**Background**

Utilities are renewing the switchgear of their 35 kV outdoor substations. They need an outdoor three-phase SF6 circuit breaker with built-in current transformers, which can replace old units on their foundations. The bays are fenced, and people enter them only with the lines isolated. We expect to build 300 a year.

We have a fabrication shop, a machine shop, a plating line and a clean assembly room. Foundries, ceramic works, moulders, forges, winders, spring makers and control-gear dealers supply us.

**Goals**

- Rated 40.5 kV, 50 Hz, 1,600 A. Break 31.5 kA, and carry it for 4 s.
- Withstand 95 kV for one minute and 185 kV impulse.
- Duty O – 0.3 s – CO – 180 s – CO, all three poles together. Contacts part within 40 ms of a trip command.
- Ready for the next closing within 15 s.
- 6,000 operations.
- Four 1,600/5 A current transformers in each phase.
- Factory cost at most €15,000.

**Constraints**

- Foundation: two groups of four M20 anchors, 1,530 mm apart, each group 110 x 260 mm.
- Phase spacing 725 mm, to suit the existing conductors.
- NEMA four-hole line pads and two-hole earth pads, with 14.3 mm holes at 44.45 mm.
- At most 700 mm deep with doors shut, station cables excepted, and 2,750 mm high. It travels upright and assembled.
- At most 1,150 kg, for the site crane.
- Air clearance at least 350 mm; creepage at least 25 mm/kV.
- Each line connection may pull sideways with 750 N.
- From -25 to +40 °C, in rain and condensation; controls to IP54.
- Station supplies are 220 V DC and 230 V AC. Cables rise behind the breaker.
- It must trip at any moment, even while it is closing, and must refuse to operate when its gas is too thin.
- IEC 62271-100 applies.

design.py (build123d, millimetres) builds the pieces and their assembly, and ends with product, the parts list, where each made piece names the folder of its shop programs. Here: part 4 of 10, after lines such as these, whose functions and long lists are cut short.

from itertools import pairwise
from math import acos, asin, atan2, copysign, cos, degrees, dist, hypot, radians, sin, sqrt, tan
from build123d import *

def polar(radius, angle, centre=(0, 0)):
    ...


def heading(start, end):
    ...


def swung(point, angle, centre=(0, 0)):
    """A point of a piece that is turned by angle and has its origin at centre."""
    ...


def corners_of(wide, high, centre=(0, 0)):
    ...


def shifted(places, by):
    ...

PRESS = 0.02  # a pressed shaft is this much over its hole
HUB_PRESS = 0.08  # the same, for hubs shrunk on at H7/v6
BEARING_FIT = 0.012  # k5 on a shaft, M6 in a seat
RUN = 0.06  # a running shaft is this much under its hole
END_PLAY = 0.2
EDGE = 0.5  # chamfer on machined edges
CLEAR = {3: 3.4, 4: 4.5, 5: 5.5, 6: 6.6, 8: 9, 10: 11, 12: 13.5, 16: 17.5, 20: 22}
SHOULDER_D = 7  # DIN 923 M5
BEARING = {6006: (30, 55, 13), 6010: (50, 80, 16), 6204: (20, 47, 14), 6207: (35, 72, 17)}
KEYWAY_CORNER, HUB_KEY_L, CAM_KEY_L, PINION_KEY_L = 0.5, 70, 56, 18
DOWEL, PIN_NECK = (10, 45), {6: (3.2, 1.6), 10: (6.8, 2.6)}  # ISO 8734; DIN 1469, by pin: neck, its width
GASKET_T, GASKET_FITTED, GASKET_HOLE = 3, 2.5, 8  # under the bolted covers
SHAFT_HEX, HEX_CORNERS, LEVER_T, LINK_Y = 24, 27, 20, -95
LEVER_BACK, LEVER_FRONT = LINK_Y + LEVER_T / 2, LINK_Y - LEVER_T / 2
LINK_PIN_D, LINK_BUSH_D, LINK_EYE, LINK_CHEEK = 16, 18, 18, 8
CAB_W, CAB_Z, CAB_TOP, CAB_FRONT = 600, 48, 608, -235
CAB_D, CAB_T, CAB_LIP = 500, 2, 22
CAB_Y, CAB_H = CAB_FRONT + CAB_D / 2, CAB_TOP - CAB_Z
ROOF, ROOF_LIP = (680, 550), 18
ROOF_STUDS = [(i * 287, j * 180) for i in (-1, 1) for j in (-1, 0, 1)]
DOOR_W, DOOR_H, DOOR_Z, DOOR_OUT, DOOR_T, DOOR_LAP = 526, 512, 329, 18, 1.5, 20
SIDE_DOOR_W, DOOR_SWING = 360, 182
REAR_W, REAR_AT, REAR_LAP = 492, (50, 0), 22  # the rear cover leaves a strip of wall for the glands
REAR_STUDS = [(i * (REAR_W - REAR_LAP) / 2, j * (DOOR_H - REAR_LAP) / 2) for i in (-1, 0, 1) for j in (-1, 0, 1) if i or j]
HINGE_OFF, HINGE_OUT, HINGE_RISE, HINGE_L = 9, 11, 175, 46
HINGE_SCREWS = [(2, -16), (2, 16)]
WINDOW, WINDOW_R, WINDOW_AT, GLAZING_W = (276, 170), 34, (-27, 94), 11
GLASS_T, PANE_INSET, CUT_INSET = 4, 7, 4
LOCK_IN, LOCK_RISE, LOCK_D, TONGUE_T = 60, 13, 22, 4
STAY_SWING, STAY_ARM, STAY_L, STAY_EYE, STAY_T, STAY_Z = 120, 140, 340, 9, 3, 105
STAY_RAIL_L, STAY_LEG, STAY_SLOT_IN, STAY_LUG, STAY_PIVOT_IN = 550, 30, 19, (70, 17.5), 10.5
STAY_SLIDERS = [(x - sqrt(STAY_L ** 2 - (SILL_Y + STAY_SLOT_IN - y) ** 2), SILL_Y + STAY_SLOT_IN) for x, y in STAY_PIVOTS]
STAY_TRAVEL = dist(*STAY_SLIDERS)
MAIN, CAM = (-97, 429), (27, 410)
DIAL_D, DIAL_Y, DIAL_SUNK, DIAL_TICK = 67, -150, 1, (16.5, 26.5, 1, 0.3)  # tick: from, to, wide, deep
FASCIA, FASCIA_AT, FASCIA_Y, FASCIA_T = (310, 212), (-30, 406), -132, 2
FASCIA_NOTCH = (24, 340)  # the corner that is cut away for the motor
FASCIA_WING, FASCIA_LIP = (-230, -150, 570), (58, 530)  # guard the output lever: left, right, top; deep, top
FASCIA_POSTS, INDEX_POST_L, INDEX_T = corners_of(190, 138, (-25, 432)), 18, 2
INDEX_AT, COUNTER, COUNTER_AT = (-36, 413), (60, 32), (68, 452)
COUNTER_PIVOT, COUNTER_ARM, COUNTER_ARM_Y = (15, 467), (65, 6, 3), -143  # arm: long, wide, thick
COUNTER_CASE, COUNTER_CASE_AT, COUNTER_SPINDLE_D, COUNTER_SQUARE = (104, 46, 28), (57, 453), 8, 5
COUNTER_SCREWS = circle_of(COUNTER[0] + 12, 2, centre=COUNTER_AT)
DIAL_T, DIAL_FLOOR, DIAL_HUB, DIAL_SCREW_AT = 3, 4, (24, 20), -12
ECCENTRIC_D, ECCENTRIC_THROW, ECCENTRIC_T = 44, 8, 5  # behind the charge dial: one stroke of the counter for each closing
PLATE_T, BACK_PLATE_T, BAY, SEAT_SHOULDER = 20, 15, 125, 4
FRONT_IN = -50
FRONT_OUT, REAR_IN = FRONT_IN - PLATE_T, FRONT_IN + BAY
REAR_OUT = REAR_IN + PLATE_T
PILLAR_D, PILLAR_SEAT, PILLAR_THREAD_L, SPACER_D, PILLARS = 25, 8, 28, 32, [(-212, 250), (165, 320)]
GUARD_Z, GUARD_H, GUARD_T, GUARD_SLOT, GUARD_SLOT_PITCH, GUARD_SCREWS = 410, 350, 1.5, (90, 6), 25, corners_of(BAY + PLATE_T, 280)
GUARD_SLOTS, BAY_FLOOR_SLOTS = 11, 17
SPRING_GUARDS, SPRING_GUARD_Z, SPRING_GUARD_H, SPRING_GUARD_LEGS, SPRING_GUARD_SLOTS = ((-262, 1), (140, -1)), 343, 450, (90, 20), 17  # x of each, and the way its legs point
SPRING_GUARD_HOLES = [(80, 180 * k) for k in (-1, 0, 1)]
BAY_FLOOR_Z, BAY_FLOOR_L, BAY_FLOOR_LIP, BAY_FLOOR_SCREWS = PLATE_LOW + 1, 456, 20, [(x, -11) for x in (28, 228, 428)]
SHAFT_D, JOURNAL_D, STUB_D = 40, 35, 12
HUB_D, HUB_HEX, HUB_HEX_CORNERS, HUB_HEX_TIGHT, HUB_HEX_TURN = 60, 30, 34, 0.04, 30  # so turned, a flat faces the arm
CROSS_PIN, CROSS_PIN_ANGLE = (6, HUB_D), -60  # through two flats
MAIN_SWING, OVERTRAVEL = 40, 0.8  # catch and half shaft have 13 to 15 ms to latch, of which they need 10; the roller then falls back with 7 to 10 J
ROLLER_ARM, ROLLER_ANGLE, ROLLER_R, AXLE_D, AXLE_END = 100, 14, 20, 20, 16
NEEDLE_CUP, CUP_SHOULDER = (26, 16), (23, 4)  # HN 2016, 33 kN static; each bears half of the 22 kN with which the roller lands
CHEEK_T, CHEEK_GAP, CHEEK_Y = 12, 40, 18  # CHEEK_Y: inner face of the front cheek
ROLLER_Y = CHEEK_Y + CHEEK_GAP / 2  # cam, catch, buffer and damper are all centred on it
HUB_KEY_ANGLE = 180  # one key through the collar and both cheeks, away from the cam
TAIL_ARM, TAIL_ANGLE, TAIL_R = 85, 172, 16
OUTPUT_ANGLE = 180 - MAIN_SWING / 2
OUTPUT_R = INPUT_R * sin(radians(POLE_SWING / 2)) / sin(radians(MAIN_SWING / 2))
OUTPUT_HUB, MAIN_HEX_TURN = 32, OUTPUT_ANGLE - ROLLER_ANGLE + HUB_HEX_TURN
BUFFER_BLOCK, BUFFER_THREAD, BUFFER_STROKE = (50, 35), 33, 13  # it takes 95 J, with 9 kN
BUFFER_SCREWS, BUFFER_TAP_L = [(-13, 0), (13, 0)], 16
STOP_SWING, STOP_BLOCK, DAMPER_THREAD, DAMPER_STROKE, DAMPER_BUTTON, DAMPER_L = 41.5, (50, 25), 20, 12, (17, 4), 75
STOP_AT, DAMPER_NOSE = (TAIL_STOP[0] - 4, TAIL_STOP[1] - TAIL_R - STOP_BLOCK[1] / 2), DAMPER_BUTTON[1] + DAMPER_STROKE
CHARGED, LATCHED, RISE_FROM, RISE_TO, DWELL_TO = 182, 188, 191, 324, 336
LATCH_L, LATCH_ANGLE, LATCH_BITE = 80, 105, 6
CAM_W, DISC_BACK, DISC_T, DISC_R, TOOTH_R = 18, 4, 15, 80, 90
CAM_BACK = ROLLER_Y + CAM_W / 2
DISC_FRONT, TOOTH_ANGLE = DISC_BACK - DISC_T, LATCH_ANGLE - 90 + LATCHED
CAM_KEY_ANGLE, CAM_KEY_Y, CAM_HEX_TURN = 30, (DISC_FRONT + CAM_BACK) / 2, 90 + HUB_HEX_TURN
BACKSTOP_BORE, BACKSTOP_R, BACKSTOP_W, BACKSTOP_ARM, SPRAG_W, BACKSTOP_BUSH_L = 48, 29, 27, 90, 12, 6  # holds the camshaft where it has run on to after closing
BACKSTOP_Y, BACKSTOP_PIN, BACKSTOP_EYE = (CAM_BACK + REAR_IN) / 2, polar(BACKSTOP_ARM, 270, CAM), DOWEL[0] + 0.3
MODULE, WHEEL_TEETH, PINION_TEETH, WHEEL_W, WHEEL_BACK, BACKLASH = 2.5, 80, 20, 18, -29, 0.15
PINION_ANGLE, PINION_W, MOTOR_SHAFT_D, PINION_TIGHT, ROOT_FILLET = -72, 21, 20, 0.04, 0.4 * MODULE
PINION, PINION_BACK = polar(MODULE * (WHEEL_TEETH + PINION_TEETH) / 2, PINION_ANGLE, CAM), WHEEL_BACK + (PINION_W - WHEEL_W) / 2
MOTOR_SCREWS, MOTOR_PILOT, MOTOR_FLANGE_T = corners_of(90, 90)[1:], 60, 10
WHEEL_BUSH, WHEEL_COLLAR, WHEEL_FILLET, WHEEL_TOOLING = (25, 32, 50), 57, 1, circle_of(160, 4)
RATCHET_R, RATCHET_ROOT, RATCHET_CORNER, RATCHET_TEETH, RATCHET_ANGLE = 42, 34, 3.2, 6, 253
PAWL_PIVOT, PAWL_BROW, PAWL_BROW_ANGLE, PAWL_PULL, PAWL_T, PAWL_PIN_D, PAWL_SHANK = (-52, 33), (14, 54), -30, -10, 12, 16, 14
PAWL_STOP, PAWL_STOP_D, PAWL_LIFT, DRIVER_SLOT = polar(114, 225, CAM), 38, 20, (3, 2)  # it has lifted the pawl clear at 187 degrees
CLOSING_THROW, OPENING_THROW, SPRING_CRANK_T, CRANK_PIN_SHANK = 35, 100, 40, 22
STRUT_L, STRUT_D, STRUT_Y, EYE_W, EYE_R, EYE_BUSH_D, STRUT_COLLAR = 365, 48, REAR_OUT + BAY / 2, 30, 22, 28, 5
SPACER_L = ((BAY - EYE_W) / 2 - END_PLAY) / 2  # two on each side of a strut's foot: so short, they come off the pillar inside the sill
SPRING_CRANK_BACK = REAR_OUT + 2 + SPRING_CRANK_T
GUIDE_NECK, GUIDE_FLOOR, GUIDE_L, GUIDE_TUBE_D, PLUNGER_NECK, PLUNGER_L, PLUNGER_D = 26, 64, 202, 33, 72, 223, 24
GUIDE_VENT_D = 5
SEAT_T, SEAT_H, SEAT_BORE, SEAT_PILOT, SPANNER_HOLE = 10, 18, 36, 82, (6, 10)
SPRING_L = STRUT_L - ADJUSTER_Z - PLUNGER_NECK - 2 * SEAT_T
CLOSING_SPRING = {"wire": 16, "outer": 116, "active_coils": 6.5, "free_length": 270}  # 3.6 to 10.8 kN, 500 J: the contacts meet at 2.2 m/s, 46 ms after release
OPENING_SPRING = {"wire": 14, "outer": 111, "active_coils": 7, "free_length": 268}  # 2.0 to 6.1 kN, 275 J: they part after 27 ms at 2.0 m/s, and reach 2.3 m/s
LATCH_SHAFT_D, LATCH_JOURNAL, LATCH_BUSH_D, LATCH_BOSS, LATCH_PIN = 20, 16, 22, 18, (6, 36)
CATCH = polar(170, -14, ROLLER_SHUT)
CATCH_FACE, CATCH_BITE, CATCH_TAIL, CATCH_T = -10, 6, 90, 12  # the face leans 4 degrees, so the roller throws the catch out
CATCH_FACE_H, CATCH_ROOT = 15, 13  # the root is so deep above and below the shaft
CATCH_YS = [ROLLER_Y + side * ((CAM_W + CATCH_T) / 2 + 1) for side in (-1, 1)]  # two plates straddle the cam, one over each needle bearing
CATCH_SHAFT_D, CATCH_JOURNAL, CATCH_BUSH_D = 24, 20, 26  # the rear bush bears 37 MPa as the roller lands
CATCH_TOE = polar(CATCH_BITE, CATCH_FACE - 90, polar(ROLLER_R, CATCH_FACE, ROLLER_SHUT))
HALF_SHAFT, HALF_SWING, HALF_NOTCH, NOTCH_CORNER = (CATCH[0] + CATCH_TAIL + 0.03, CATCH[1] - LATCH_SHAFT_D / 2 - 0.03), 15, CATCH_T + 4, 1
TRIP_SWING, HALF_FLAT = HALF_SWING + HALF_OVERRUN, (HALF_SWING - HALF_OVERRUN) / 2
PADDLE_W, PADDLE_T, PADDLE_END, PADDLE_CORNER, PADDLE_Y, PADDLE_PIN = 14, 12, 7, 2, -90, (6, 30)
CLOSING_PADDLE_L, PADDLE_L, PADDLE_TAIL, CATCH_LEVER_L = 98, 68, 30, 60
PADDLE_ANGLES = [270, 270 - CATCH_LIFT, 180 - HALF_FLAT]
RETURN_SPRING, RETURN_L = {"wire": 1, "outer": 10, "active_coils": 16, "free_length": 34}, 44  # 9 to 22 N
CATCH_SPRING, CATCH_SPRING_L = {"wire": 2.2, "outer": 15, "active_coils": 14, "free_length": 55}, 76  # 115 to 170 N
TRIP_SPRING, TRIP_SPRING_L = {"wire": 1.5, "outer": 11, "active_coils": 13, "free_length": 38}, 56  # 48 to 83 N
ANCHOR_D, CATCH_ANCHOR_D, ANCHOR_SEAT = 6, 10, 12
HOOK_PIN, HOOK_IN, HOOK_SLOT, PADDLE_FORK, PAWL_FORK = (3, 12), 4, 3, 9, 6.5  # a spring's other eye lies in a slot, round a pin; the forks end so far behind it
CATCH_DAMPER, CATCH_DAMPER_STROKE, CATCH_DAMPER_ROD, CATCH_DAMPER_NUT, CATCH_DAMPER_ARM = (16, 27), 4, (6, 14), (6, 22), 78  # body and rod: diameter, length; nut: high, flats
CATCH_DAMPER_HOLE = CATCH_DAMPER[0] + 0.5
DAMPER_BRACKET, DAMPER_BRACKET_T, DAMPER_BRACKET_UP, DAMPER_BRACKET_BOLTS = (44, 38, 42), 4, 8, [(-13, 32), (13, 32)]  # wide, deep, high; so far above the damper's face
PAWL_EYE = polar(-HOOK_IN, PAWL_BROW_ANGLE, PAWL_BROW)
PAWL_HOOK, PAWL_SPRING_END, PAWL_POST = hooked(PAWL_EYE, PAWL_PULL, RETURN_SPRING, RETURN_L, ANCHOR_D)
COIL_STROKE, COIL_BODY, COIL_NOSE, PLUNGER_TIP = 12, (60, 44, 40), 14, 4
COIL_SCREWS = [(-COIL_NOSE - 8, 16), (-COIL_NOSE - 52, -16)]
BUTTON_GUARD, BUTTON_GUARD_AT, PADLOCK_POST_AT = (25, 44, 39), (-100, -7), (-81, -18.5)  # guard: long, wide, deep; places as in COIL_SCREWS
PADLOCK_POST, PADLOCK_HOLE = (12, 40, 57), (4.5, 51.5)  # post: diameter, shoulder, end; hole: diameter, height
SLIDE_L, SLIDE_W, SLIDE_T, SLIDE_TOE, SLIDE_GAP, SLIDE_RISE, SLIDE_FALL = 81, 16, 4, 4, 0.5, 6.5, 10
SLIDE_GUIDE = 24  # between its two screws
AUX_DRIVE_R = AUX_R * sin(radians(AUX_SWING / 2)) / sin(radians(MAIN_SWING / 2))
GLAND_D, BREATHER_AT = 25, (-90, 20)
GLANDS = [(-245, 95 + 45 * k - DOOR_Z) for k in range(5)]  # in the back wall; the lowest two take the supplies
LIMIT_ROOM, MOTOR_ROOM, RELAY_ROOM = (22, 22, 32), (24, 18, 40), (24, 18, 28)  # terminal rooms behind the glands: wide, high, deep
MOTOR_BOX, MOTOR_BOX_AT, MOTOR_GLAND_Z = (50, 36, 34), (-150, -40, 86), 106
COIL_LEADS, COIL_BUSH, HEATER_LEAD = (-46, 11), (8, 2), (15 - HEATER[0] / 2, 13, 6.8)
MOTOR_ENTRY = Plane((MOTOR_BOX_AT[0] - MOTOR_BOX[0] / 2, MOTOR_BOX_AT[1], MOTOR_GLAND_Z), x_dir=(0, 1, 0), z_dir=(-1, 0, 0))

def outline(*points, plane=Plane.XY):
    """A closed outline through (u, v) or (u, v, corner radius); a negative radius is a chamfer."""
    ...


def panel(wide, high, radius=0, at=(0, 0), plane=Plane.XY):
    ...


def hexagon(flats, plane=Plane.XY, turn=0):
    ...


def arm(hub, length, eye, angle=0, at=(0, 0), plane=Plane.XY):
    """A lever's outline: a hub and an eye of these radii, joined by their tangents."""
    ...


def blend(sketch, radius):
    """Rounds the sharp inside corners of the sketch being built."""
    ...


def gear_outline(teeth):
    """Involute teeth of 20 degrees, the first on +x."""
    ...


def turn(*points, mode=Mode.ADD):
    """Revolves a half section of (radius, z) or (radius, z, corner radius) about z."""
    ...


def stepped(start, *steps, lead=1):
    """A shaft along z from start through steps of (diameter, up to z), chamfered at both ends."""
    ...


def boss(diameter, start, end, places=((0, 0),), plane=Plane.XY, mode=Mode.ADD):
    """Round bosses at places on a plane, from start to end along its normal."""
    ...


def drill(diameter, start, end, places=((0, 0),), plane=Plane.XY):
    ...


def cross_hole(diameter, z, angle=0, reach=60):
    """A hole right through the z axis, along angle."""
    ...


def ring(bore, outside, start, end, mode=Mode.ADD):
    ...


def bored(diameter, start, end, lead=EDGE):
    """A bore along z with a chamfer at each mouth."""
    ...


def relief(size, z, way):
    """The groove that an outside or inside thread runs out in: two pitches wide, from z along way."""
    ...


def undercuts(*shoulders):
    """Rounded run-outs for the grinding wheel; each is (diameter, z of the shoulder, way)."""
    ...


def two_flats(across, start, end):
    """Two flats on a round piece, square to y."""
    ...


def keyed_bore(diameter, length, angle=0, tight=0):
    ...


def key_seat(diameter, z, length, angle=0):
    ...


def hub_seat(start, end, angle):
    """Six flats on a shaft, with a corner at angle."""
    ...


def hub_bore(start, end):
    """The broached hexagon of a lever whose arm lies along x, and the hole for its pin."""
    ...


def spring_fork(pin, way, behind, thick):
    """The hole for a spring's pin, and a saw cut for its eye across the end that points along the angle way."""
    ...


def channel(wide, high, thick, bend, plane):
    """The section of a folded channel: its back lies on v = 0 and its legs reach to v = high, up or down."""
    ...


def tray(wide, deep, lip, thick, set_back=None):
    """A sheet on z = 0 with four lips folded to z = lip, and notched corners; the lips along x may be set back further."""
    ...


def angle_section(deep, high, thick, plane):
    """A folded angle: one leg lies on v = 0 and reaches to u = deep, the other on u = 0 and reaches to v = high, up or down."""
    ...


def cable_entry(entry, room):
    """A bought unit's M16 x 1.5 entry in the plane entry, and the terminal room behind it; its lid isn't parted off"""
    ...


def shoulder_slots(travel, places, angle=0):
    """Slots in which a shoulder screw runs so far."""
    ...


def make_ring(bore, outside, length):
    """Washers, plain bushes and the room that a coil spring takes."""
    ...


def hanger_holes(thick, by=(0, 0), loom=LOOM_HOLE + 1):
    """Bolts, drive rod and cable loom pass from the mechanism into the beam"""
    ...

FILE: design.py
def make_bay_guard():
    """Shuts a side of the bay that gears and cam run in; its slots show the latches and are too narrow for a finger."""
    with BuildPart() as guard:
        with BuildSketch():
            RectangleRounded(BAY + 2 * PLATE_T, GUARD_H, 5)
            with GridLocations(0, GUARD_SLOT_PITCH, 1, GUARD_SLOTS):
                SlotOverall(*GUARD_SLOT, mode=Mode.SUBTRACT)
        extrude(amount=GUARD_T)
        drill(CLEAR[5], 0, GUARD_T, GUARD_SCREWS)
    return guard.part


def make_bay_floor():
    """Shuts the bay from below as far as the cable way, and lets the heater's air through; its lip hangs on the rear plate."""
    t, front = GUARD_T, 2 - BAY
    with BuildPart() as floor:
        extrude(outline((front, 0), (-t, 0, t), (-t, -BAY_FLOOR_LIP), (0, -BAY_FLOOR_LIP), (0, t, 2 * t), (front, t), plane=Plane.YZ), BAY_FLOOR_L)
        with BuildSketch(), Locations((BAY_FLOOR_L / 2, front / 2)), GridLocations(GUARD_SLOT_PITCH, 0, BAY_FLOOR_SLOTS, 1):
            SlotOverall(*GUARD_SLOT, rotation=90)
        extrude(amount=t, mode=Mode.SUBTRACT)
        drill(CLEAR[5], 0, t, BAY_FLOOR_SCREWS, Plane.XZ)
    return floor.part


def make_spring_guard():
    """Shuts a side of the bay that springs and cranks work in. Its long leg is screwed to the back plate, and its lip turns in at the rear plate."""
    t, wide, (leg, lip) = GUARD_T, BAY + BACK_PLATE_T + GUARD_T - 1, SPRING_GUARD_LEGS
    with BuildPart() as guard:
        extrude(outline((0, leg), (0, 0, 2 * t), (wide, 0, 2 * t), (wide, lip), (wide - t, lip), (wide - t, t, t), (t, t, t), (t, leg), plane=Plane.XZ), SPRING_GUARD_H / 2, both=True)
        with BuildSketch(), Locations((wide / 2, 0)), GridLocations(0, GUARD_SLOT_PITCH, 1, SPRING_GUARD_SLOTS):
            SlotOverall(*GUARD_SLOT)
        extrude(amount=t, mode=Mode.SUBTRACT)
        drill(CLEAR[5], 0, t, [(v, u) for u, v in SPRING_GUARD_HOLES], Plane.YZ)
    return guard.part


def make_pillar():
    length = BAY + 2 * PILLAR_SEAT
    with BuildPart() as pillar:
        stepped(0, (PILLAR_D - RUN, length))
        drill(12, 0, PILLAR_THREAD_L)
        drill(12, length - PILLAR_THREAD_L, length)
    return pillar.part


def make_pillar_spacer():
    return make_ring(PILLAR_D + 1, SPACER_D, SPACER_L)


def tie_block(section, thread):
    with BuildPart() as block:
        extrude(panel(*section), BAY)
        cross_hole(thread, REAR_IN - ROLLER_Y, 90)
        drill(10, 0, BUFFER_TAP_L, BUFFER_SCREWS)
        drill(10, BAY - BUFFER_TAP_L, BAY, BUFFER_SCREWS)
    return block.part


def make_buffer_block():
    """Ties the plates, holds the buffer, and is the stop of the open position."""
    return tie_block(BUFFER_BLOCK, BUFFER_THREAD)


def make_stop_block():
    """Holds the damper, and is the stop of the closing stroke."""
    return tie_block(STOP_BLOCK, DAMPER_THREAD)


def make_damper_body():
    with BuildPart() as body:
        stepped(DAMPER_NOSE, (DAMPER_THREAD, DAMPER_NOSE + DAMPER_L))
        drill(6, DAMPER_NOSE, DAMPER_NOSE + 38)
    return body.part


def make_damper_rod():
    with BuildPart() as rod:
        stepped(0, DAMPER_BUTTON, (6 - RUN, 40))
    return rod.part


def make_buffer_body():
    with BuildPart() as body:
        stepped(12, (BUFFER_THREAD, 112))
        drill(10, 12, 62)
    return body.part


def make_buffer_rod():
    with BuildPart() as rod:
        stepped(0, (25, 10), (10 - RUN, 60))
    return rod.part


# ======== Spring mechanism: main shaft
# Along a shaft z is the product's -y.
def make_main_shaft():
    with BuildPart() as shaft:
        stepped(-SPRING_CRANK_BACK, (HUB_HEX_CORNERS, -REAR_OUT), (JOURNAL_D + BEARING_FIT, -REAR_IN), (SHAFT_D + HUB_PRESS, -CHEEK_Y - CHEEK_GAP), (45, -CHEEK_Y), (SHAFT_D + HUB_PRESS, -FRONT_IN),
                (JOURNAL_D + BEARING_FIT, -FRONT_OUT), (HUB_HEX_CORNERS, -LEVER_FRONT), (STUB_D - RUN, -DIAL_Y - DIAL_FLOOR))
        key_seat(SHAFT_D, -ROLLER_Y, HUB_KEY_L, HUB_KEY_ANGLE)
        undercuts((JOURNAL_D, -REAR_IN, -1), (SHAFT_D, -CHEEK_Y - CHEEK_GAP, -1), (SHAFT_D, -CHEEK_Y, 1), (JOURNAL_D, -FRONT_IN, 1))
        hub_seat(-SPRING_CRANK_BACK, -REAR_OUT, MAIN_HEX_TURN)
        hub_seat(-FRONT_OUT, -LEVER_FRONT, MAIN_HEX_TURN)
        for z in (SPRING_CRANK_T / 2 - SPRING_CRANK_BACK, -LEVER_FRONT - OUTPUT_HUB / 2):
            cross_hole(CROSS_PIN[0], z, OUTPUT_ANGLE - ROLLER_ANGLE + CROSS_PIN_ANGLE)
    return shaft.part


def make_roller_cheek():
    """One side of the cam lever. Its rim keeps the catch lifted until the roller has passed; its tail meets buffer and stop."""
    rim, tail = ROLLER_ARM + ROLLER_R, TAIL_ANGLE - ROLLER_ANGLE
    with BuildPart() as cheek:
        with BuildSketch() as sketch:
            Circle(rim)
            Polygon((0, 0), (2 * rim, 0), polar(2 * rim, MAIN_SWING - 2), polar(rim, MAIN_SWING - 2), polar(30, 105), align=None, mode=Mode.INTERSECT)
            add(arm(34, ROLLER_ARM + 1, ROLLER_R - 1))
            add(arm(22, TAIL_ARM, TAIL_R, tail))
            blend(sketch, 10)
        extrude(amount=CHEEK_T)
        keyed_bore(SHAFT_D, CHEEK_T, HUB_KEY_ANGLE)
        drill(AXLE_END, 0, CHEEK_T, [(ROLLER_ARM, 0), polar(TAIL_ARM, tail)])
    return cheek.part


def make_cheek_axle():
    with BuildPart() as axle:
        stepped(-CHEEK_T, (AXLE_END + PRESS, 0), (AXLE_D - RUN / 2, CHEEK_GAP), (AXLE_END + PRESS, CHEEK_GAP + CHEEK_T))
        undercuts((AXLE_END, 0, -1), (AXLE_END, CHEEK_GAP, 1))
    return axle.part


def make_cam_roller():
    length = CHEEK_GAP - 2 * END_PLAY
    with BuildPart() as roller:
        stepped(0, (2 * ROLLER_R, length), lead=0.5)
        bored(NEEDLE_CUP[0] - 2 * PRESS, 0, length)
        ring(CUP_SHOULDER[0], 2 * ROLLER_R - 1, (length - CUP_SHOULDER[1]) / 2, (length + CUP_SHOULDER[1]) / 2)
    return roller.part

def make_output_lever():
    with BuildPart() as lever:
        extrude(arm(HUB_D / 2, OUTPUT_R, LINK_EYE), LEVER_T)
        boss(HUB_D, LEVER_T - OUTPUT_HUB, 0)
        hub_bore(LEVER_T - OUTPUT_HUB, LEVER_T)
        drill(LINK_BUSH_D, 0, LEVER_T, [(OUTPUT_R, 0)])
        drill(5, 0, LEVER_T, [(AUX_DRIVE_R, 0)])
    return lever.part


# ======== Spring mechanism: camshaft and charging gear
def make_camshaft():
    with BuildPart() as shaft:
        stepped(-SPRING_CRANK_BACK, (HUB_HEX_CORNERS, -REAR_OUT), (JOURNAL_D + BEARING_FIT, -REAR_IN), (SHAFT_D - RUN / 2, -CAM_BACK), (SHAFT_D + HUB_PRESS, CAM_W - CAM_BACK),
                (48, -DISC_BACK), (SHAFT_D + HUB_PRESS, -DISC_FRONT), (WHEEL_BUSH[0] - RUN, -FRONT_OUT), (STUB_D - RUN, -DIAL_Y - DIAL_FLOOR))
        chamfer(shaft.edges().filter_by_position(Axis.Z, -REAR_IN - 0.1, -REAR_IN + 0.1).sort_by(SortBy.LENGTH)[-1], EDGE)
        key_seat(SHAFT_D, -CAM_KEY_Y, CAM_KEY_L, CAM_KEY_ANGLE)
        undercuts((JOURNAL_D, -REAR_IN, -1), (SHAFT_D, CAM_W - CAM_BACK, -1), (SHAFT_D, -DISC_BACK, 1), (WHEEL_BUSH[0], -DISC_FRONT, 1))
        hub_seat(-SPRING_CRANK_BACK, -REAR_OUT, CAM_HEX_TURN)
        cross_hole(CROSS_PIN[0], SPRING_CRANK_T / 2 - SPRING_CRANK_BACK, 90 + CROSS_PIN_ANGLE)
    return shaft.part


def make_backstop_ring():
    """The outer race of the sprags. It rides on the camshaft on two bushes, and its arm leans on a dowel."""
    with BuildPart() as race:
        with BuildSketch() as sketch:
            Circle(BACKSTOP_R)
            add(arm(18, BACKSTOP_ARM, 12))
            blend(sketch, 15)
        extrude(amount=BACKSTOP_W)
        bored(BACKSTOP_BORE, 0, BACKSTOP_W)
        drill(BACKSTOP_EYE, 0, BACKSTOP_W, [(BACKSTOP_ARM, 0)])
    return race.part


def cam_lift(turned):
    """How far the cam has turned the main shaft; the rise is harmonic, like the closing spring's release."""
    part = min(max((turned - RISE_FROM) / (RISE_TO - RISE_FROM), 0), 1)
    return (MAIN_SWING + OVERTRAVEL) * sin(radians(90 * part)) ** 2


def cam_point(turned):
    """Where the roller touches the cam when the camshaft has turned so far."""
    def centre(angle):
        x, z = polar(ROLLER_ARM, ROLLER_ANGLE + cam_lift(angle), MAIN)
        return swung((x - CAM[0], z - CAM[1]), angle)
    return polar(ROLLER_R, heading(centre(turned - 0.01), centre(turned + 0.01)) + 90, centre(turned))


def make_closing_cam():
    with BuildPart() as cam:
        with BuildSketch() as sketch:
            with BuildLine():
                rise = Spline(*[cam_point(RISE_FROM + (RISE_TO - RISE_FROM) * k / 30) for k in range(31)])
                dwell = ThreePointArc(rise @ 1, cam_point((RISE_TO + DWELL_TO) / 2), cam_point(DWELL_TO))
                drop = Line(dwell @ 1, cam_point(-50))  # undercut, so that the roller can fall
                ThreePointArc(drop @ 1, cam_point(90), rise @ 0)
            make_face()
            fillet(sketch.vertices().sort_by_distance(drop @ 0)[0], 3)
            fillet(sketch.vertices().sort_by_distance(drop @ 1)[0], 6.5)
        extrude(amount=CAM_W)
        keyed_bore(SHAFT_D, CAM_W, CAM_KEY_ANGLE)
    return cam.part


def latch_disc_outline(stock=0):
    """Stock lies on the tooth's face."""
    with BuildSketch() as sketch:
        Circle(TOOTH_R)
        Polygon(*[swung((r, -stock), TOOTH_ANGLE) for r in (0, 2 * TOOTH_R)], polar(TOOTH_R, TOOTH_ANGLE + 12), polar(DISC_R - 1, TOOTH_ANGLE + 40), align=None, mode=Mode.INTERSECT)
        Circle(DISC_R)
        with Locations(swung((DISC_R, -2), TOOTH_ANGLE)):
            Circle(3, mode=Mode.SUBTRACT)  # run-out for the grinding wheel
    return sketch.sketch


def make_latch_disc():
    """Carries the drive pawl; its tooth rests on the closing latch while the spring is charged."""
    with BuildPart() as disc:
        extrude(latch_disc_outline(), DISC_T)
        keyed_bore(SHAFT_D, DISC_T, CAM_KEY_ANGLE)
        drill(PAWL_SHANK, 0, DISC_T, [swung(PAWL_PIVOT, RATCHET_ANGLE)])
        drill(ANCHOR_D, 0, DISC_T, [swung(PAWL_POST, RATCHET_ANGLE)])
    return disc.part


def make_charging_wheel():
    """Runs in the front plate, loose on the camshaft; the ratchet behind it pulls the pawl."""
    back, shoulder = WHEEL_BACK - DISC_FRONT + END_PLAY, WHEEL_BACK - FRONT_IN
    bore, _, wide = BEARING[6010]
    with BuildPart() as wheel:
        boss(2 * RATCHET_R, back, 0)
        for k in range(RATCHET_TEETH):
            notch = Plane.XY.rotated((0, 0, RATCHET_ANGLE + 360 * k / RATCHET_TEETH))
            extrude(outline((0, RATCHET_ROOT, RATCHET_CORNER), (30, RATCHET_ROOT), (30, 50), (0, 50), plane=notch), back, mode=Mode.SUBTRACT)
        extrude(gear_outline(WHEEL_TEETH), WHEEL_W)
        stepped(WHEEL_W - 1, (WHEEL_COLLAR, shoulder), (bore + BEARING_FIT, shoulder + wide))
        fillet([edge for side in wheel.faces().sort_by(SortBy.AREA)[-2:] for edge in side.inner_wires().edges()], WHEEL_FILLET)
        undercuts((bore, shoulder, 1))
        bored(WHEEL_BUSH[1], back, shoulder + wide)
        drill(CLEAR[6], 0, WHEEL_W, WHEEL_TOOLING)
    return wheel.part


def make_pinion():
    with BuildPart() as pinion:
        extrude(gear_outline(PINION_TEETH), PINION_W)
        keyed_bore(MOTOR_SHAFT_D, PINION_W, tight=PINION_TIGHT)
    return pinion.part


def make_drive_pawl():
    """A hook that the load draws into the ratchet; the pawl stop lifts it by its tail. Its origin is the camshaft's axis."""
    nose = RATCHET_CORNER + 0.3
    with BuildPart() as pawl:
        with BuildSketch() as sketch:
            add(outline((0, RATCHET_ROOT, nose), (13, RATCHET_ROOT, 2.5), polar(8, PAWL_BROW_ANGLE - 90, PAWL_BROW), (*polar(9, PAWL_BROW_ANGLE + 90, PAWL_BROW), 2),
                        (-28, 63, 30), (-60, 44), (-44, 24), (-22, 44, 20), (0, 46, nose)))
            add(arm(15, 40, 6, 188, PAWL_PIVOT))
            blend(sketch, 4)
        extrude(amount=PAWL_T)
        drill(PAWL_PIN_D, 0, PAWL_T, [PAWL_PIVOT])
        spring_fork(PAWL_EYE, PAWL_BROW_ANGLE + 90, PAWL_FORK, PAWL_T)
    return pawl.part


def make_pawl_pin():
    grip = PAWL_T + 2 * END_PLAY
    with BuildPart() as pin:
        stepped(-DISC_T, (PAWL_SHANK + 2 * PRESS, 0), (PAWL_PIN_D - RUN, grip), (22, grip + 3), lead=0.5)
    return pin.part


def make_pawl_stop():
    reach = DISC_FRONT - FRONT_IN - 1
    with BuildPart() as stop:
        stepped(-18, (12, 0), (18, reach - PAWL_T), (PAWL_STOP_D, reach))
        relief(12, 0, -1)
        extrude(panel(40, DRIVER_SLOT[0], plane=Plane.XY.offset(reach)), -DRIVER_SLOT[1], mode=Mode.SUBTRACT)
    return stop.part


def make_motor_case():
    """Worm gear motor; z = 0 is its flange."""
    with BuildPart() as case:
        extrude(panel(110, 110, 10), MOTOR_FLANGE_T)
        boss(MOTOR_PILOT - RUN, -4, 0)
        extrude(panel(72, 120, 14, (0, -18)), 88)
        boss(76, -210, -58, [(-40, 56)], Plane.YZ)
        boss(56, -58, -20, [(-40, 56)], Plane.YZ)
        extrude(panel(*MOTOR_BOX[:2], 3, MOTOR_BOX_AT[:2], Plane.XY.offset(MOTOR_BOX_AT[2])), MOTOR_BOX[2])  # the terminal box faces the door
        cable_entry(MOTOR_ENTRY, MOTOR_ROOM)
        drill(MOTOR_SHAFT_D + 0.1, -4, 88)
        drill(CLEAR[8], 0, MOTOR_FLANGE_T, MOTOR_SCREWS)
    return case.part


def make_motor_shaft():
    """Its front end is the hexagon for the hand ratchet."""
    end = FRONT_OUT - PINION_BACK
    with BuildPart() as shaft:
        stepped(end, (MOTOR_SHAFT_D + BEARING_FIT, 88.2), (28, 92))
        extrude(hexagon(19, Plane.XY.offset(92)), 18)
        key_seat(MOTOR_SHAFT_D, end + PINION_W / 2, PINION_KEY_L)
    return shaft.part


# ======== Spring mechanism: closing and opening springs
def spring_crank(throw):
    with BuildPart() as crank:
        extrude(arm(HUB_D / 2, throw, EYE_R), SPRING_CRANK_T)
        hub_bore(0, SPRING_CRANK_T)
        with Locations(Pos(throw, 0) * Rot(180, 0, 0)):
            CounterSinkHole(CRANK_PIN_SHANK / 2, CRANK_PIN_SHANK / 2 + 1, SPRING_CRANK_T, 90)
    return crank.part


def make_closing_crank():
    return spring_crank(CLOSING_THROW)


def make_opening_crank():
    return spring_crank(OPENING_THROW)


def make_crank_pin():
    middle, half = STRUT_Y - SPRING_CRANK_BACK, EYE_W / 2 + END_PLAY
    with BuildPart() as pin:
        stepped(2 - SPRING_CRANK_T, (CRANK_PIN_SHANK + 2 * PRESS, 0), (32, middle - half), (PILLAR_D - RUN, middle + half))
        drill(8, middle + half - 22, middle + half)
    return pin.part


def strut_eye(neck):
    """The flat end of a round strut, bored along y for its bush."""
    two_flats(EYE_W, -EYE_R, neck - STRUT_COLLAR)
    cross_hole(EYE_BUSH_D, 0, 90)


def make_strut_guide():
    with BuildPart() as guide:
        stepped(-EYE_R, (STRUT_D, GUIDE_NECK), (GUIDE_TUBE_D, GUIDE_L))
        stepped(0, (SEAT_BORE, GUIDE_FLOOR), lead=(SEAT_BORE - GUIDE_TUBE_D) / 2)
        relief(SEAT_BORE, GUIDE_NECK, 1)
        turn((0, GUIDE_FLOOR), (PLUNGER_D / 2, GUIDE_FLOOR), (PLUNGER_D / 2, GUIDE_L - 1), (PLUNGER_D / 2 + 1, GUIDE_L), (0, GUIDE_L), mode=Mode.SUBTRACT)
        drill(GUIDE_VENT_D, 0, SEAT_BORE, [(0, GUIDE_FLOOR + GUIDE_VENT_D)], Plane.YZ)  # lets the air out
        strut_eye(GUIDE_NECK)
    return guide.part


def make_strut_plunger():
    with BuildPart() as plunger:
        stepped(-EYE_R, (STRUT_D, PLUNGER_NECK), (SEAT_BORE + 2 * PRESS, PLUNGER_NECK + SEAT_H), (PLUNGER_D - 0.1, PLUNGER_L))
        strut_eye(PLUNGER_NECK)
    return plunger.part


def make_strut_plate():
    with BuildPart() as seat:
        stepped(0, (CLOSING_SPRING["outer"], SEAT_T), (SEAT_PILOT, SEAT_H))
        bored(SEAT_BORE, 0, SEAT_H, 1)
    return seat.part


def make_adjusting_plate():
    (hole, deep), rim = SPANNER_HOLE, CLOSING_SPRING["outer"] / 2
    with BuildPart() as seat:
        add(make_strut_plate())
        for angle in range(0, 360, 90):
            with Locations(Plane((*polar(rim - deep, angle), SEAT_T / 2), z_dir=(*polar(1, angle), 0))):
                Cylinder(hole / 2, deep, align=(Align.CENTER, Align.CENTER, Align.MIN), mode=Mode.SUBTRACT)
                Cone(0, hole / 2, hole / 5, align=(Align.CENTER, Align.CENTER, Align.MAX), mode=Mode.SUBTRACT)
    return seat.part


def coil_spring(spring, length):
    return make_ring(spring["outer"] - 2 * spring["wire"], spring["outer"], length)


def make_closing_spring():
    return coil_spring(CLOSING_SPRING, SPRING_L)


def make_opening_spring():
    return coil_spring(OPENING_SPRING, SPRING_L)


def tension_spring(spring, length):
    """The room of its coils, between an eye at each end; its length counts to the middle of the wire."""
    wire, eye = spring["wire"], spring["outer"] - spring["wire"]
    with BuildPart() as part:
        ring(eye - wire, eye + wire, eye, length - eye)
        for end, way in ((0, 1), (length, -1)):
            boss(eye, end + way * eye, end + way * (eye + wire))
            with Locations(Pos(0, 0, end + way * eye / 2) * Rot(90, 0, 0)):
                Torus(eye / 2, wire / 2)
        boss(2 * eye, 0, length, mode=Mode.INTERSECT)
    return part.part


def make_return_spring():
    return tension_spring(RETURN_SPRING, RETURN_L)


def make_catch_spring():
    return tension_spring(CATCH_SPRING, CATCH_SPRING_L)


def make_trip_spring():
    return tension_spring(TRIP_SPRING, TRIP_SPRING_L)


# ======== Spring mechanism: latches and releases
def latch_shaft(body=LATCH_SHAFT_D, journal=LATCH_JOURNAL):
    """Runs in a bush in each plate; its paddle, pinned on in front, points along +x."""
    front = [(journal - RUN, 2 - FRONT_OUT)] * (journal > LATCH_JOURNAL)
    stepped(-REAR_OUT, (journal - RUN, END_PLAY - REAR_IN), (body - 2 * PRESS, -FRONT_IN - END_PLAY), *front, (LATCH_JOURNAL - RUN, PADDLE_T / 2 + 2 - PADDLE_Y))
    undercuts((journal, END_PLAY - REAR_IN, -1), (journal, -FRONT_IN - END_PLAY, 1))
    cross_hole(PADDLE_PIN[0], -PADDLE_Y, 90)


def make_release_shaft():
    with BuildPart() as shaft:
        latch_shaft()
        cross_hole(LATCH_PIN[0], DISC_T / 2 - DISC_BACK, LATCH_ANGLE + 90 - PADDLE_ANGLES[0])
    return shaft.part


def make_catch_shaft():
    with BuildPart() as shaft:
        latch_shaft(CATCH_SHAFT_D, CATCH_JOURNAL)
        for y in CATCH_YS:
            cross_hole(LATCH_PIN[0], -y)
    return shaft.part


def make_half_shaft():
    """Milled to its middle where the catch's tails pass."""
    with BuildPart() as turned:
        latch_shaft()
    with BuildPart() as shaft:
        add(turned.part, rotation=(0, 0, 180))
        for y in CATCH_YS:
            notch = panel(LATCH_SHAFT_D, HALF_NOTCH, NOTCH_CORNER, (LATCH_SHAFT_D / 2, -y), Plane.XZ.rotated((0, 0, HALF_FLAT)))
            extrude(notch, LATCH_SHAFT_D, both=True, mode=Mode.SUBTRACT)
    return shaft.part


def make_closing_latch():
    """Its end is an arc about its shaft, so the load neither opens nor tightens it."""
    with BuildPart() as latch:
        with BuildSketch() as sketch:
            Polygon((0, -16), (LATCH_L + 1, -11), (LATCH_L + 1, LATCH_BITE / 2), (0, 16), align=None)
            Circle(LATCH_L, mode=Mode.INTERSECT)
            Circle(LATCH_BOSS)
            blend(sketch, 10)
        extrude(amount=DISC_T)
        drill(LATCH_SHAFT_D, 0, DISC_T)
        cross_hole(LATCH_PIN[0], DISC_T / 2, 90)
    return latch.part


def make_catch_plate():
    """Props the roller of the closed breaker while its tail lies on the half shaft."""
    toe = (CATCH_TOE[0] - CATCH[0], CATCH_TOE[1] - CATCH[1])
    with BuildPart() as catch:
        with BuildSketch() as sketch:
            Polygon((0, -CATCH_ROOT), (CATCH_TAIL - 25, 0), (CATCH_TAIL + 1, 0), (CATCH_TAIL + 1, CATCH_ROOT), (0, CATCH_ROOT), align=None)
            Circle(CATCH_TAIL, mode=Mode.INTERSECT)
            add(outline(toe, (0, -CATCH_ROOT), (0, CATCH_ROOT), (*polar(CATCH_FACE_H, CATCH_FACE + 90, toe), 3)))
            Circle(LATCH_BOSS)
            blend(sketch, 10)
        extrude(amount=CATCH_T)
        drill(CATCH_SHAFT_D, 0, CATCH_T)
        cross_hole(LATCH_PIN[0], CATCH_T / 2, 90)
    return catch.part


def make_damper_bracket():
    """Bolted to the rear plate; x runs out from the plate, and z = 0 is its underside."""
    (wide, deep, high), t = DAMPER_BRACKET, DAMPER_BRACKET_T
    with BuildPart() as bracket:
        extrude(angle_section(deep, high, t, Plane.XZ), wide / 2, both=True)
        fillet(bracket.edges().filter_by(Axis.Z).group_by(Axis.X)[-1], 4)
        drill(CATCH_DAMPER_HOLE, 0, t, [(REAR_IN - CATCH_YS[1], 0)])
        drill(CLEAR[6], 0, t, DAMPER_BRACKET_BOLTS, Plane.YZ)
    return bracket.part


def make_catch_damper_body():
    """z = 0 is its stop face."""
    with BuildPart() as body:
        stepped(0, CATCH_DAMPER)
        drill(CATCH_DAMPER_ROD[0], 0, CATCH_DAMPER_ROD[1] + 1)
    return body.part


def make_catch_damper_rod():
    with BuildPart() as rod:
        stepped(0, (CATCH_DAMPER_ROD[0] - RUN, CATCH_DAMPER_ROD[1]), lead=EDGE)
    return rod.part


def latch_lever(nose, tail):
    """Pinned on a latch shaft: a coil strikes its nose, and a spring pulls its tail."""
    with BuildPart() as lever:
        with BuildSketch() as sketch:
            add(panel(nose + tail + PADDLE_END, PADDLE_W, PADDLE_CORNER, ((nose - tail - PADDLE_END) / 2, 0)))
            Circle(PADDLE_PIN[1] / 2)
            blend(sketch, 6)
        extrude(amount=PADDLE_T)
        drill(LATCH_JOURNAL, 0, PADDLE_T)
        spring_fork((-tail, HOOK_IN - PADDLE_W / 2), 180, PADDLE_FORK, PADDLE_T)
        cross_hole(PADDLE_PIN[0], PADDLE_T / 2, 90)
    return lever.part


def make_closing_paddle():
    return latch_lever(CLOSING_PADDLE_L, PADDLE_TAIL)


def make_catch_lever():
    return latch_lever(0, CATCH_LEVER_L)


def make_trip_paddle():
    return latch_lever(PADDLE_L, PADDLE_TAIL)


def make_interlock_slide():
    """Its upper lug lies on the trip paddle; the lower one has a toe toward the closing paddle."""
    out = FRONT_OUT - PADDLE_Y + PADDLE_T / 2
    with BuildPart() as slide:
        extrude(channel(SLIDE_L, out, SLIDE_T, SLIDE_T, Plane.YZ.offset(SLIDE_W / 2)), -SLIDE_W - SLIDE_TOE)
        extrude(panel(SLIDE_W, SLIDE_L, 2, (-SLIDE_W, 3 * SLIDE_T)), out, mode=Mode.SUBTRACT)
        extrude(shoulder_slots(SLIDE_RISE + SLIDE_FALL + SLIDE_GUIDE, [(0, 0)], 90), SLIDE_T, mode=Mode.SUBTRACT)
    return slide.part


def make_spring_anchor(diameter, out):
    """Grooved pin with a neck, DIN 1469."""
    neck, wide = PIN_NECK[diameter]
    with BuildPart() as pin:
        stepped(-ANCHOR_SEAT, (diameter, out - wide / 2), (neck, out + wide / 2), (diameter, out + 4), lead=0.5)
    return pin.part


def make_solenoid():
    """It pushes along +x; z = 0 lies on the front plate."""
    long, wide, high = COIL_BODY
    with BuildPart() as solenoid:
        extrude(panel(long, wide, 3, (-COIL_NOSE - long / 2, 0)), high)
        drill(2 * PLUNGER_TIP + 0.1, -COIL_NOSE - long, 0, [(0, high / 2)], Plane.YZ)
        drill(CLEAR[5], 0, high, COIL_SCREWS)
        boss(COIL_BUSH[0], high, high + COIL_BUSH[1], [COIL_LEADS])  # grips its two leads
    return solenoid.part


def make_solenoid_plunger():
    """A collar stops it at rest, and the hand button on its tail at full stroke."""
    button = -COIL_NOSE - COIL_BODY[0] - COIL_STROKE
    with BuildPart() as plunger:
        turn((0, button - 8), (11, button - 8, 3), (11, button), (PLUNGER_TIP, button), (PLUNGER_TIP, -COIL_NOSE), (7, -COIL_NOSE), (7, 2 - COIL_NOSE),
             (PLUNGER_TIP, 2 - COIL_NOSE), (PLUNGER_TIP, PLUNGER_TIP, PLUNGER_TIP - 0.05), (0, PLUNGER_TIP))
    return plunger.part


def make_padlock_post():
    """Its shoulder bears a button guard. The cross hole takes the padlock, and a bar to screw the post in."""
    across, shoulder, end = PADLOCK_POST
    with BuildPart() as post:
        stepped(-16, (8, 0), (across, shoulder), (8, end))
        relief(8, 0, -1)
        relief(8, shoulder, 1)
        cross_hole(*PADLOCK_HOLE)
    return post.part


def make_button_guard():
    """Open toward the coil, along +x, and toward the front plate; z = 0 is its front."""
    (long, wide, deep), t = BUTTON_GUARD, GUARD_T
    notch = 2 * t + 0.5
    with BuildPart() as guard:
        extrude(channel(wide, -deep, t, t, Plane.YZ.offset(notch)), long - notch)
        extrude(angle_section(long, -deep, t, Plane.XZ), wide / 2 - notch, both=True)
        drill(CLEAR[8], -t, 0, [(PADLOCK_POST_AT[0] - BUTTON_GUARD_AT[0], PADLOCK_POST_AT[1] - BUTTON_GUARD_AT[1])])
    return guard.part


# ======== Indicators behind the window
def make_fascia():
    (_, low), *_, (right, top) = corners_of(*FASCIA, FASCIA_AT)
    t, (edge, step, high), (deep, lip) = FASCIA_T, FASCIA_WING, FASCIA_LIP
    left = edge + 2 * t
    rim = [(FASCIA_NOTCH[0], low), FASCIA_NOTCH, (right, FASCIA_NOTCH[1]), (right, top), (step, top), (step, high), (left + t, high)]
    with BuildPart() as fascia:
        extrude(outline((left + t, lip), (left, lip), (left, low), *[(*at, 6) for at in rim]), t)
        extrude(outline((step, t), (edge, t, 2 * t), (edge, -deep), (edge + t, -deep), (edge + t, 0, t), (step, 0), plane=Plane.XZ.offset(-low)), low - lip)
        drill(DIAL_HUB[0] + 3, 0, FASCIA_T, [MAIN, CAM])
        drill(CLEAR[5], 0, FASCIA_T, FASCIA_POSTS)
        drill(CLEAR[4], 0, FASCIA_T, [INDEX_AT])
        extrude(panel(COUNTER[0] + 1, COUNTER[1] + 1, 2, COUNTER_AT), FASCIA_T, mode=Mode.SUBTRACT)
        drill(CLEAR[3], 0, FASCIA_T, COUNTER_SCREWS)
        drill(CLEAR[COUNTER_SPINDLE_D], 0, FASCIA_T, [COUNTER_PIVOT])
    return fascia.part


def make_post(length):
    with BuildPart() as post:
        extrude(hexagon(8), length)
        boss(5, -10, 0)
        drill(5, length - 12, length)
    return post.part


def make_position_dial():
    """Its face is z = -DIAL_SUNK; the raised rim round it reaches z = 0."""
    r, hub, back, (start, end, wide, deep) = DIAL_D / 2, DIAL_HUB[0] / 2, -DIAL_HUB[1], DIAL_TICK
    with BuildPart() as dial:
        turn((0, -DIAL_SUNK), (r - 6, -DIAL_SUNK), (r - 5, 0), (r, 0, 1), (r, -DIAL_T), (hub, -DIAL_T, 1), (hub, back, -EDGE), (STUB_D / 2, back, -EDGE),
             (STUB_D / 2, -DIAL_FLOOR), (0, -DIAL_FLOOR))
        drill(5, 0, hub, [(0, DIAL_SCREW_AT)], Plane.XZ)
        with BuildSketch(Plane.XY.offset(-DIAL_SUNK)), PolarLocations((start + end) / 2, 2):
            SlotCenterToCenter(end - start, wide)
        extrude(amount=-deep, mode=Mode.SUBTRACT)
    return dial.part


def make_charge_dial():
    with BuildPart() as dial:
        add(make_position_dial())
        boss(ECCENTRIC_D, -DIAL_T - ECCENTRIC_T, -DIAL_T, [(0, ECCENTRIC_THROW)])
        drill(STUB_D, -DIAL_T - ECCENTRIC_T, -DIAL_FLOOR)
    return dial.part


def make_dial_index():
    """The fixed double pointer that both dials are read against."""
    with BuildPart() as index:
        extrude(outline((-38, 0, 0.5), (-28, -4), (28, -4), (38, 0, 0.5), (28, 4), (-28, 4)), INDEX_T)
        boss(13, 0, INDEX_T)
        drill(CLEAR[4], 0, INDEX_T)
    return index.part


def make_index_post():
    with BuildPart() as post:
        extrude(hexagon(8), INDEX_POST_L)
        drill(4, 0, INDEX_POST_L)
    return post.part


def make_counter():
    """Drawn in the product's x and z; z = 0 lies on the back of the fascia, through which its window stands."""
    (wide, high, deep), face = COUNTER_CASE, FASCIA_T + 5
    with BuildPart() as counter:
        extrude(panel(wide, high, 4, COUNTER_CASE_AT), -deep)
        extrude(panel(*COUNTER, 2, COUNTER_AT), face)
        extrude(panel(40, 12, 1, COUNTER_AT, Plane.XY.offset(face)), -1.5, mode=Mode.SUBTRACT)
        drill(COUNTER_SPINDLE_D + 0.1, 4 - deep, 0, [COUNTER_PIVOT])
        drill(3, -8, 0, COUNTER_SCREWS)
    return counter.part


def make_counter_spindle():
    """z = 0 is the shoulder that the arm lies on."""
    end = COUNTER_ARM[2] - END_PLAY
    with BuildPart() as spindle:
        boss(COUNTER_SPINDLE_D, COUNTER_ARM_Y - FASCIA_Y - COUNTER_CASE[2] + 4 + END_PLAY, 0)
        extrude(panel(COUNTER_SQUARE, COUNTER_SQUARE, 0.3), end)
        drill(3, -6, end)
    return spindle.part


def make_counter_arm():
    long, wide, thick = COUNTER_ARM
    with BuildPart() as lever:
        with BuildSketch() as sketch:
            add(arm(wide / 2, long, wide / 2))
            Circle(wide + 0.5)
            blend(sketch, wide)
        extrude(amount=thick)
        extrude(panel(COUNTER_SQUARE + 0.1, COUNTER_SQUARE + 0.1), thick, mode=Mode.SUBTRACT)
    return lever.part

# ======== Cabinet
# Walls and doors are drawn as seen from outside: x to the right, y up from the door's middle, z outward from the wall.
WALL_MIDDLE = (0, (CAB_Z + CAB_TOP) / 2 - DOOR_Z)


def hinges_of(width):
    return [(width / 2 + HINGE_OFF, side * HINGE_RISE) for side in (-1, 1)]


def door_opening(width):
    extrude(panel(width - 2 * DOOR_LAP, DOOR_H - 2 * DOOR_LAP, 6), -CAB_T, mode=Mode.SUBTRACT)
    for hinge in hinges_of(width):
        drill(CLEAR[4], -CAB_T, 0, shifted(HINGE_SCREWS, hinge))


def make_cabinet_roof():
    with BuildPart() as roof:
        tray(*ROOF, -ROOF_LIP, CAB_T)
        hanger_holes(-CAB_T, (0, -CAB_Y))
    return roof.part


def make_cabinet_front():
    with BuildPart() as wall:
        extrude(panel(CAB_W - 4 * CAB_T, CAB_H, at=WALL_MIDDLE), -CAB_T)
        door_opening(DOOR_W)
    return wall.part


def rear_opening(at=(0, 0)):
    extrude(panel(REAR_W - 2 * REAR_LAP, DOOR_H - 2 * REAR_LAP, 6, at), GASKET_T, both=True, mode=Mode.SUBTRACT)


def make_cabinet_back():
    """Guards, back plate and the clamped spring struts come out through its opening, with the breaker on its anchors"""
    with BuildPart() as wall:
        extrude(panel(CAB_W - 4 * CAB_T, CAB_H, at=WALL_MIDDLE), -CAB_T)
        rear_opening(REAR_AT)
        drill(GLAND_D + 0.4, -CAB_T, 0, GLANDS)  # gland holes M25
    return wall.part


def make_rear_gasket():
    with BuildPart() as gasket:
        extrude(panel(REAR_W, DOOR_H, 10), GASKET_T)
        rear_opening()
        drill(GASKET_HOLE, 0, GASKET_T, REAR_STUDS)
    return gasket.part


def make_rear_cover():
    with BuildPart() as cover:
        extrude(panel(REAR_W, DOOR_H, 10), CAB_T)
        drill(CLEAR[6], 0, CAB_T, REAR_STUDS)
    return cover.part


def make_cabinet_side():
    """Front and back are spot-welded to its upright lips; its top lip hangs on the roof's studs."""
    wide, low, top = CAB_D - 2 * CAB_T, CAB_Z - DOOR_Z, CAB_TOP - DOOR_Z
    neck = top - 3 * CAB_T
    with BuildPart() as wall:
        extrude(channel(wide, -CAB_LIP, CAB_T, CAB_T, Plane.XZ.offset(-low)), low - neck)
        extrude(outline((neck, 0), (top, 0, 2 * CAB_T), (top, -CAB_LIP), (top - CAB_T, -CAB_LIP), (top - CAB_T, -CAB_T, CAB_T), (neck, -CAB_T), plane=Plane.YZ),
                wide / 2 - 2 * CAB_T - 0.5, both=True)
        drill(8, -top, CAB_T - top, [(y, x - CAB_W / 2) for x, y in ROOF_STUDS if x > 0], Plane.XZ)
        door_opening(SIDE_DOOR_W)
    return wall.part


def make_cabinet_floor():
    """Its lips are welded to all four walls; in front and behind they lie between the lips of the sides."""
    with BuildPart() as floor:
        tray(CAB_W - 2 * CAB_T, CAB_D - 2 * CAB_T, CAB_LIP, CAB_T, CAB_LIP - CAB_T + 0.5)
        drill(GLAND_D + 0.4, 0, CAB_T, shifted([BREATHER_AT], (0, -CAB_Y)))  # gland hole M25
    return floor.part


def window_outline(inset, z=0):
    return panel(WINDOW[0] - 2 * inset, WINDOW[1] - 2 * inset, WINDOW_R - inset, WINDOW_AT, Plane.XY.offset(z))


def door_leaf(width):
    """z = 0 is its outer face."""
    tray(width, DOOR_H, 2 - DOOR_OUT, DOOR_T)
    drill(LOCK_D + 0.3, -DOOR_T, 0, [(LOCK_IN - width / 2, LOCK_RISE)])


def make_front_door():
    with BuildPart() as door:
        door_leaf(DOOR_W)
        extrude(window_outline(CUT_INSET), -DOOR_T, mode=Mode.SUBTRACT)
    return door.part


def make_side_door():
    with BuildPart() as door:
        door_leaf(SIDE_DOOR_W)
    return door.part


def door_gasket(width):
    with BuildPart() as gasket:
        extrude(panel(width - 10, DOOR_H - 10, 6), DOOR_OUT - DOOR_T)
        extrude(panel(width - 36, DOOR_H - 36, 6), DOOR_OUT - DOOR_T, mode=Mode.SUBTRACT)
    return gasket.part


def make_front_gasket():
    return door_gasket(DOOR_W)


def make_side_gasket():
    return door_gasket(SIDE_DOOR_W)


def make_window_rubber():
    """H section: the door's edge sits in its outer groove, the pane in the inner one. z = 0 is the middle of both."""
    with BuildPart() as rubber:
        extrude(window_outline(CUT_INSET), 5, both=True)
        for side in (-1, 1):
            extrude(window_outline(0, side * DOOR_T / 2), side * (5 - DOOR_T / 2))
        extrude(window_outline(GLAZING_W), 5, both=True, mode=Mode.SUBTRACT)
        fillet(rubber.edges().group_by(Axis.Z)[-1], 2)
        extrude(window_outline(PANE_INSET), GLASS_T / 2, both=True, mode=Mode.SUBTRACT)
    return rubber.part


def make_window_pane():
    with BuildPart() as pane:
        extrude(window_outline(PANE_INSET), GLASS_T / 2, both=True)
    return pane.part


def make_hinge_base():
    """The screwed half of a cabinet hinge, with its pin along y."""
    with BuildPart() as base:
        boss(16, -HINGE_L / 2, HINGE_L / 2, plane=Plane.XZ)
        extrude(panel(12, HINGE_L, at=(2, 0)), -HINGE_OUT)
        drill(12.2, -10.1, 10.1, plane=Plane.XZ)
        extrude(panel(20, 20.2, plane=Plane.XY.offset(-2.3)), 12, mode=Mode.SUBTRACT)
        boss(6 - RUN, -11, 11, plane=Plane.XZ)
        drill(4, -HINGE_OUT, -2, HINGE_SCREWS)
    return base.part


def make_hinge_leaf():
    with BuildPart() as leaf:
        boss(12, -10, 10, plane=Plane.XZ)
        extrude(panel(HINGE_OFF, 20, at=(-HINGE_OFF / 2, 0)), 2, both=True)
        drill(6, -10, 10, plane=Plane.XZ)
    return leaf.part


def make_stay_rail():
    """Runs from jamb to jamb, and stiffens the sill that its upright leg is welded to."""
    with BuildPart() as rail:
        extrude(angle_section(STAY_LEG, -STAY_LEG, STAY_T, Plane.YZ), STAY_RAIL_L / 2, both=True)
        fillet(rail.edges().filter_by(Axis.Z).group_by(Axis.Y)[-1], 5)
        extrude(shoulder_slots(STAY_TRAVEL, [(STAY_SLIDERS[0][0] + STAY_TRAVEL / 2, STAY_SLOT_IN)]), -STAY_T, mode=Mode.SUBTRACT)
    return rail.part


def make_stay_lug():
    """Its edge on y = 0 is welded to the door."""
    half, out = STAY_LUG[0] / 2, STAY_LUG[1]
    with BuildPart() as lug:
        extrude(outline((-half, 0), (half, 0), (half, 2 * STAY_T, 3), (STAY_EYE, out, 10), (-STAY_EYE, out, 10), (-half, 2 * STAY_T, 3)), STAY_T)
        drill(5, 0, STAY_T, [(0, STAY_PIVOT_IN)])
    return lug.part


def make_stay_link():
    with BuildPart() as link:
        extrude(arm(STAY_EYE, STAY_L, STAY_EYE), STAY_T)
        drill(5, 0, STAY_T)
        drill(SHOULDER_D + 0.2, 0, STAY_T, [(STAY_L, 0)])
    return link.part


def make_lock_body():
    with BuildPart() as body:
        turn((6.05, 0), (LOCK_D / 2, 0), (LOCK_D / 2, DOOR_OUT), (14, DOOR_OUT), (14, DOOR_OUT + 4, 2), (6.05, DOOR_OUT + 4))
    return body.part
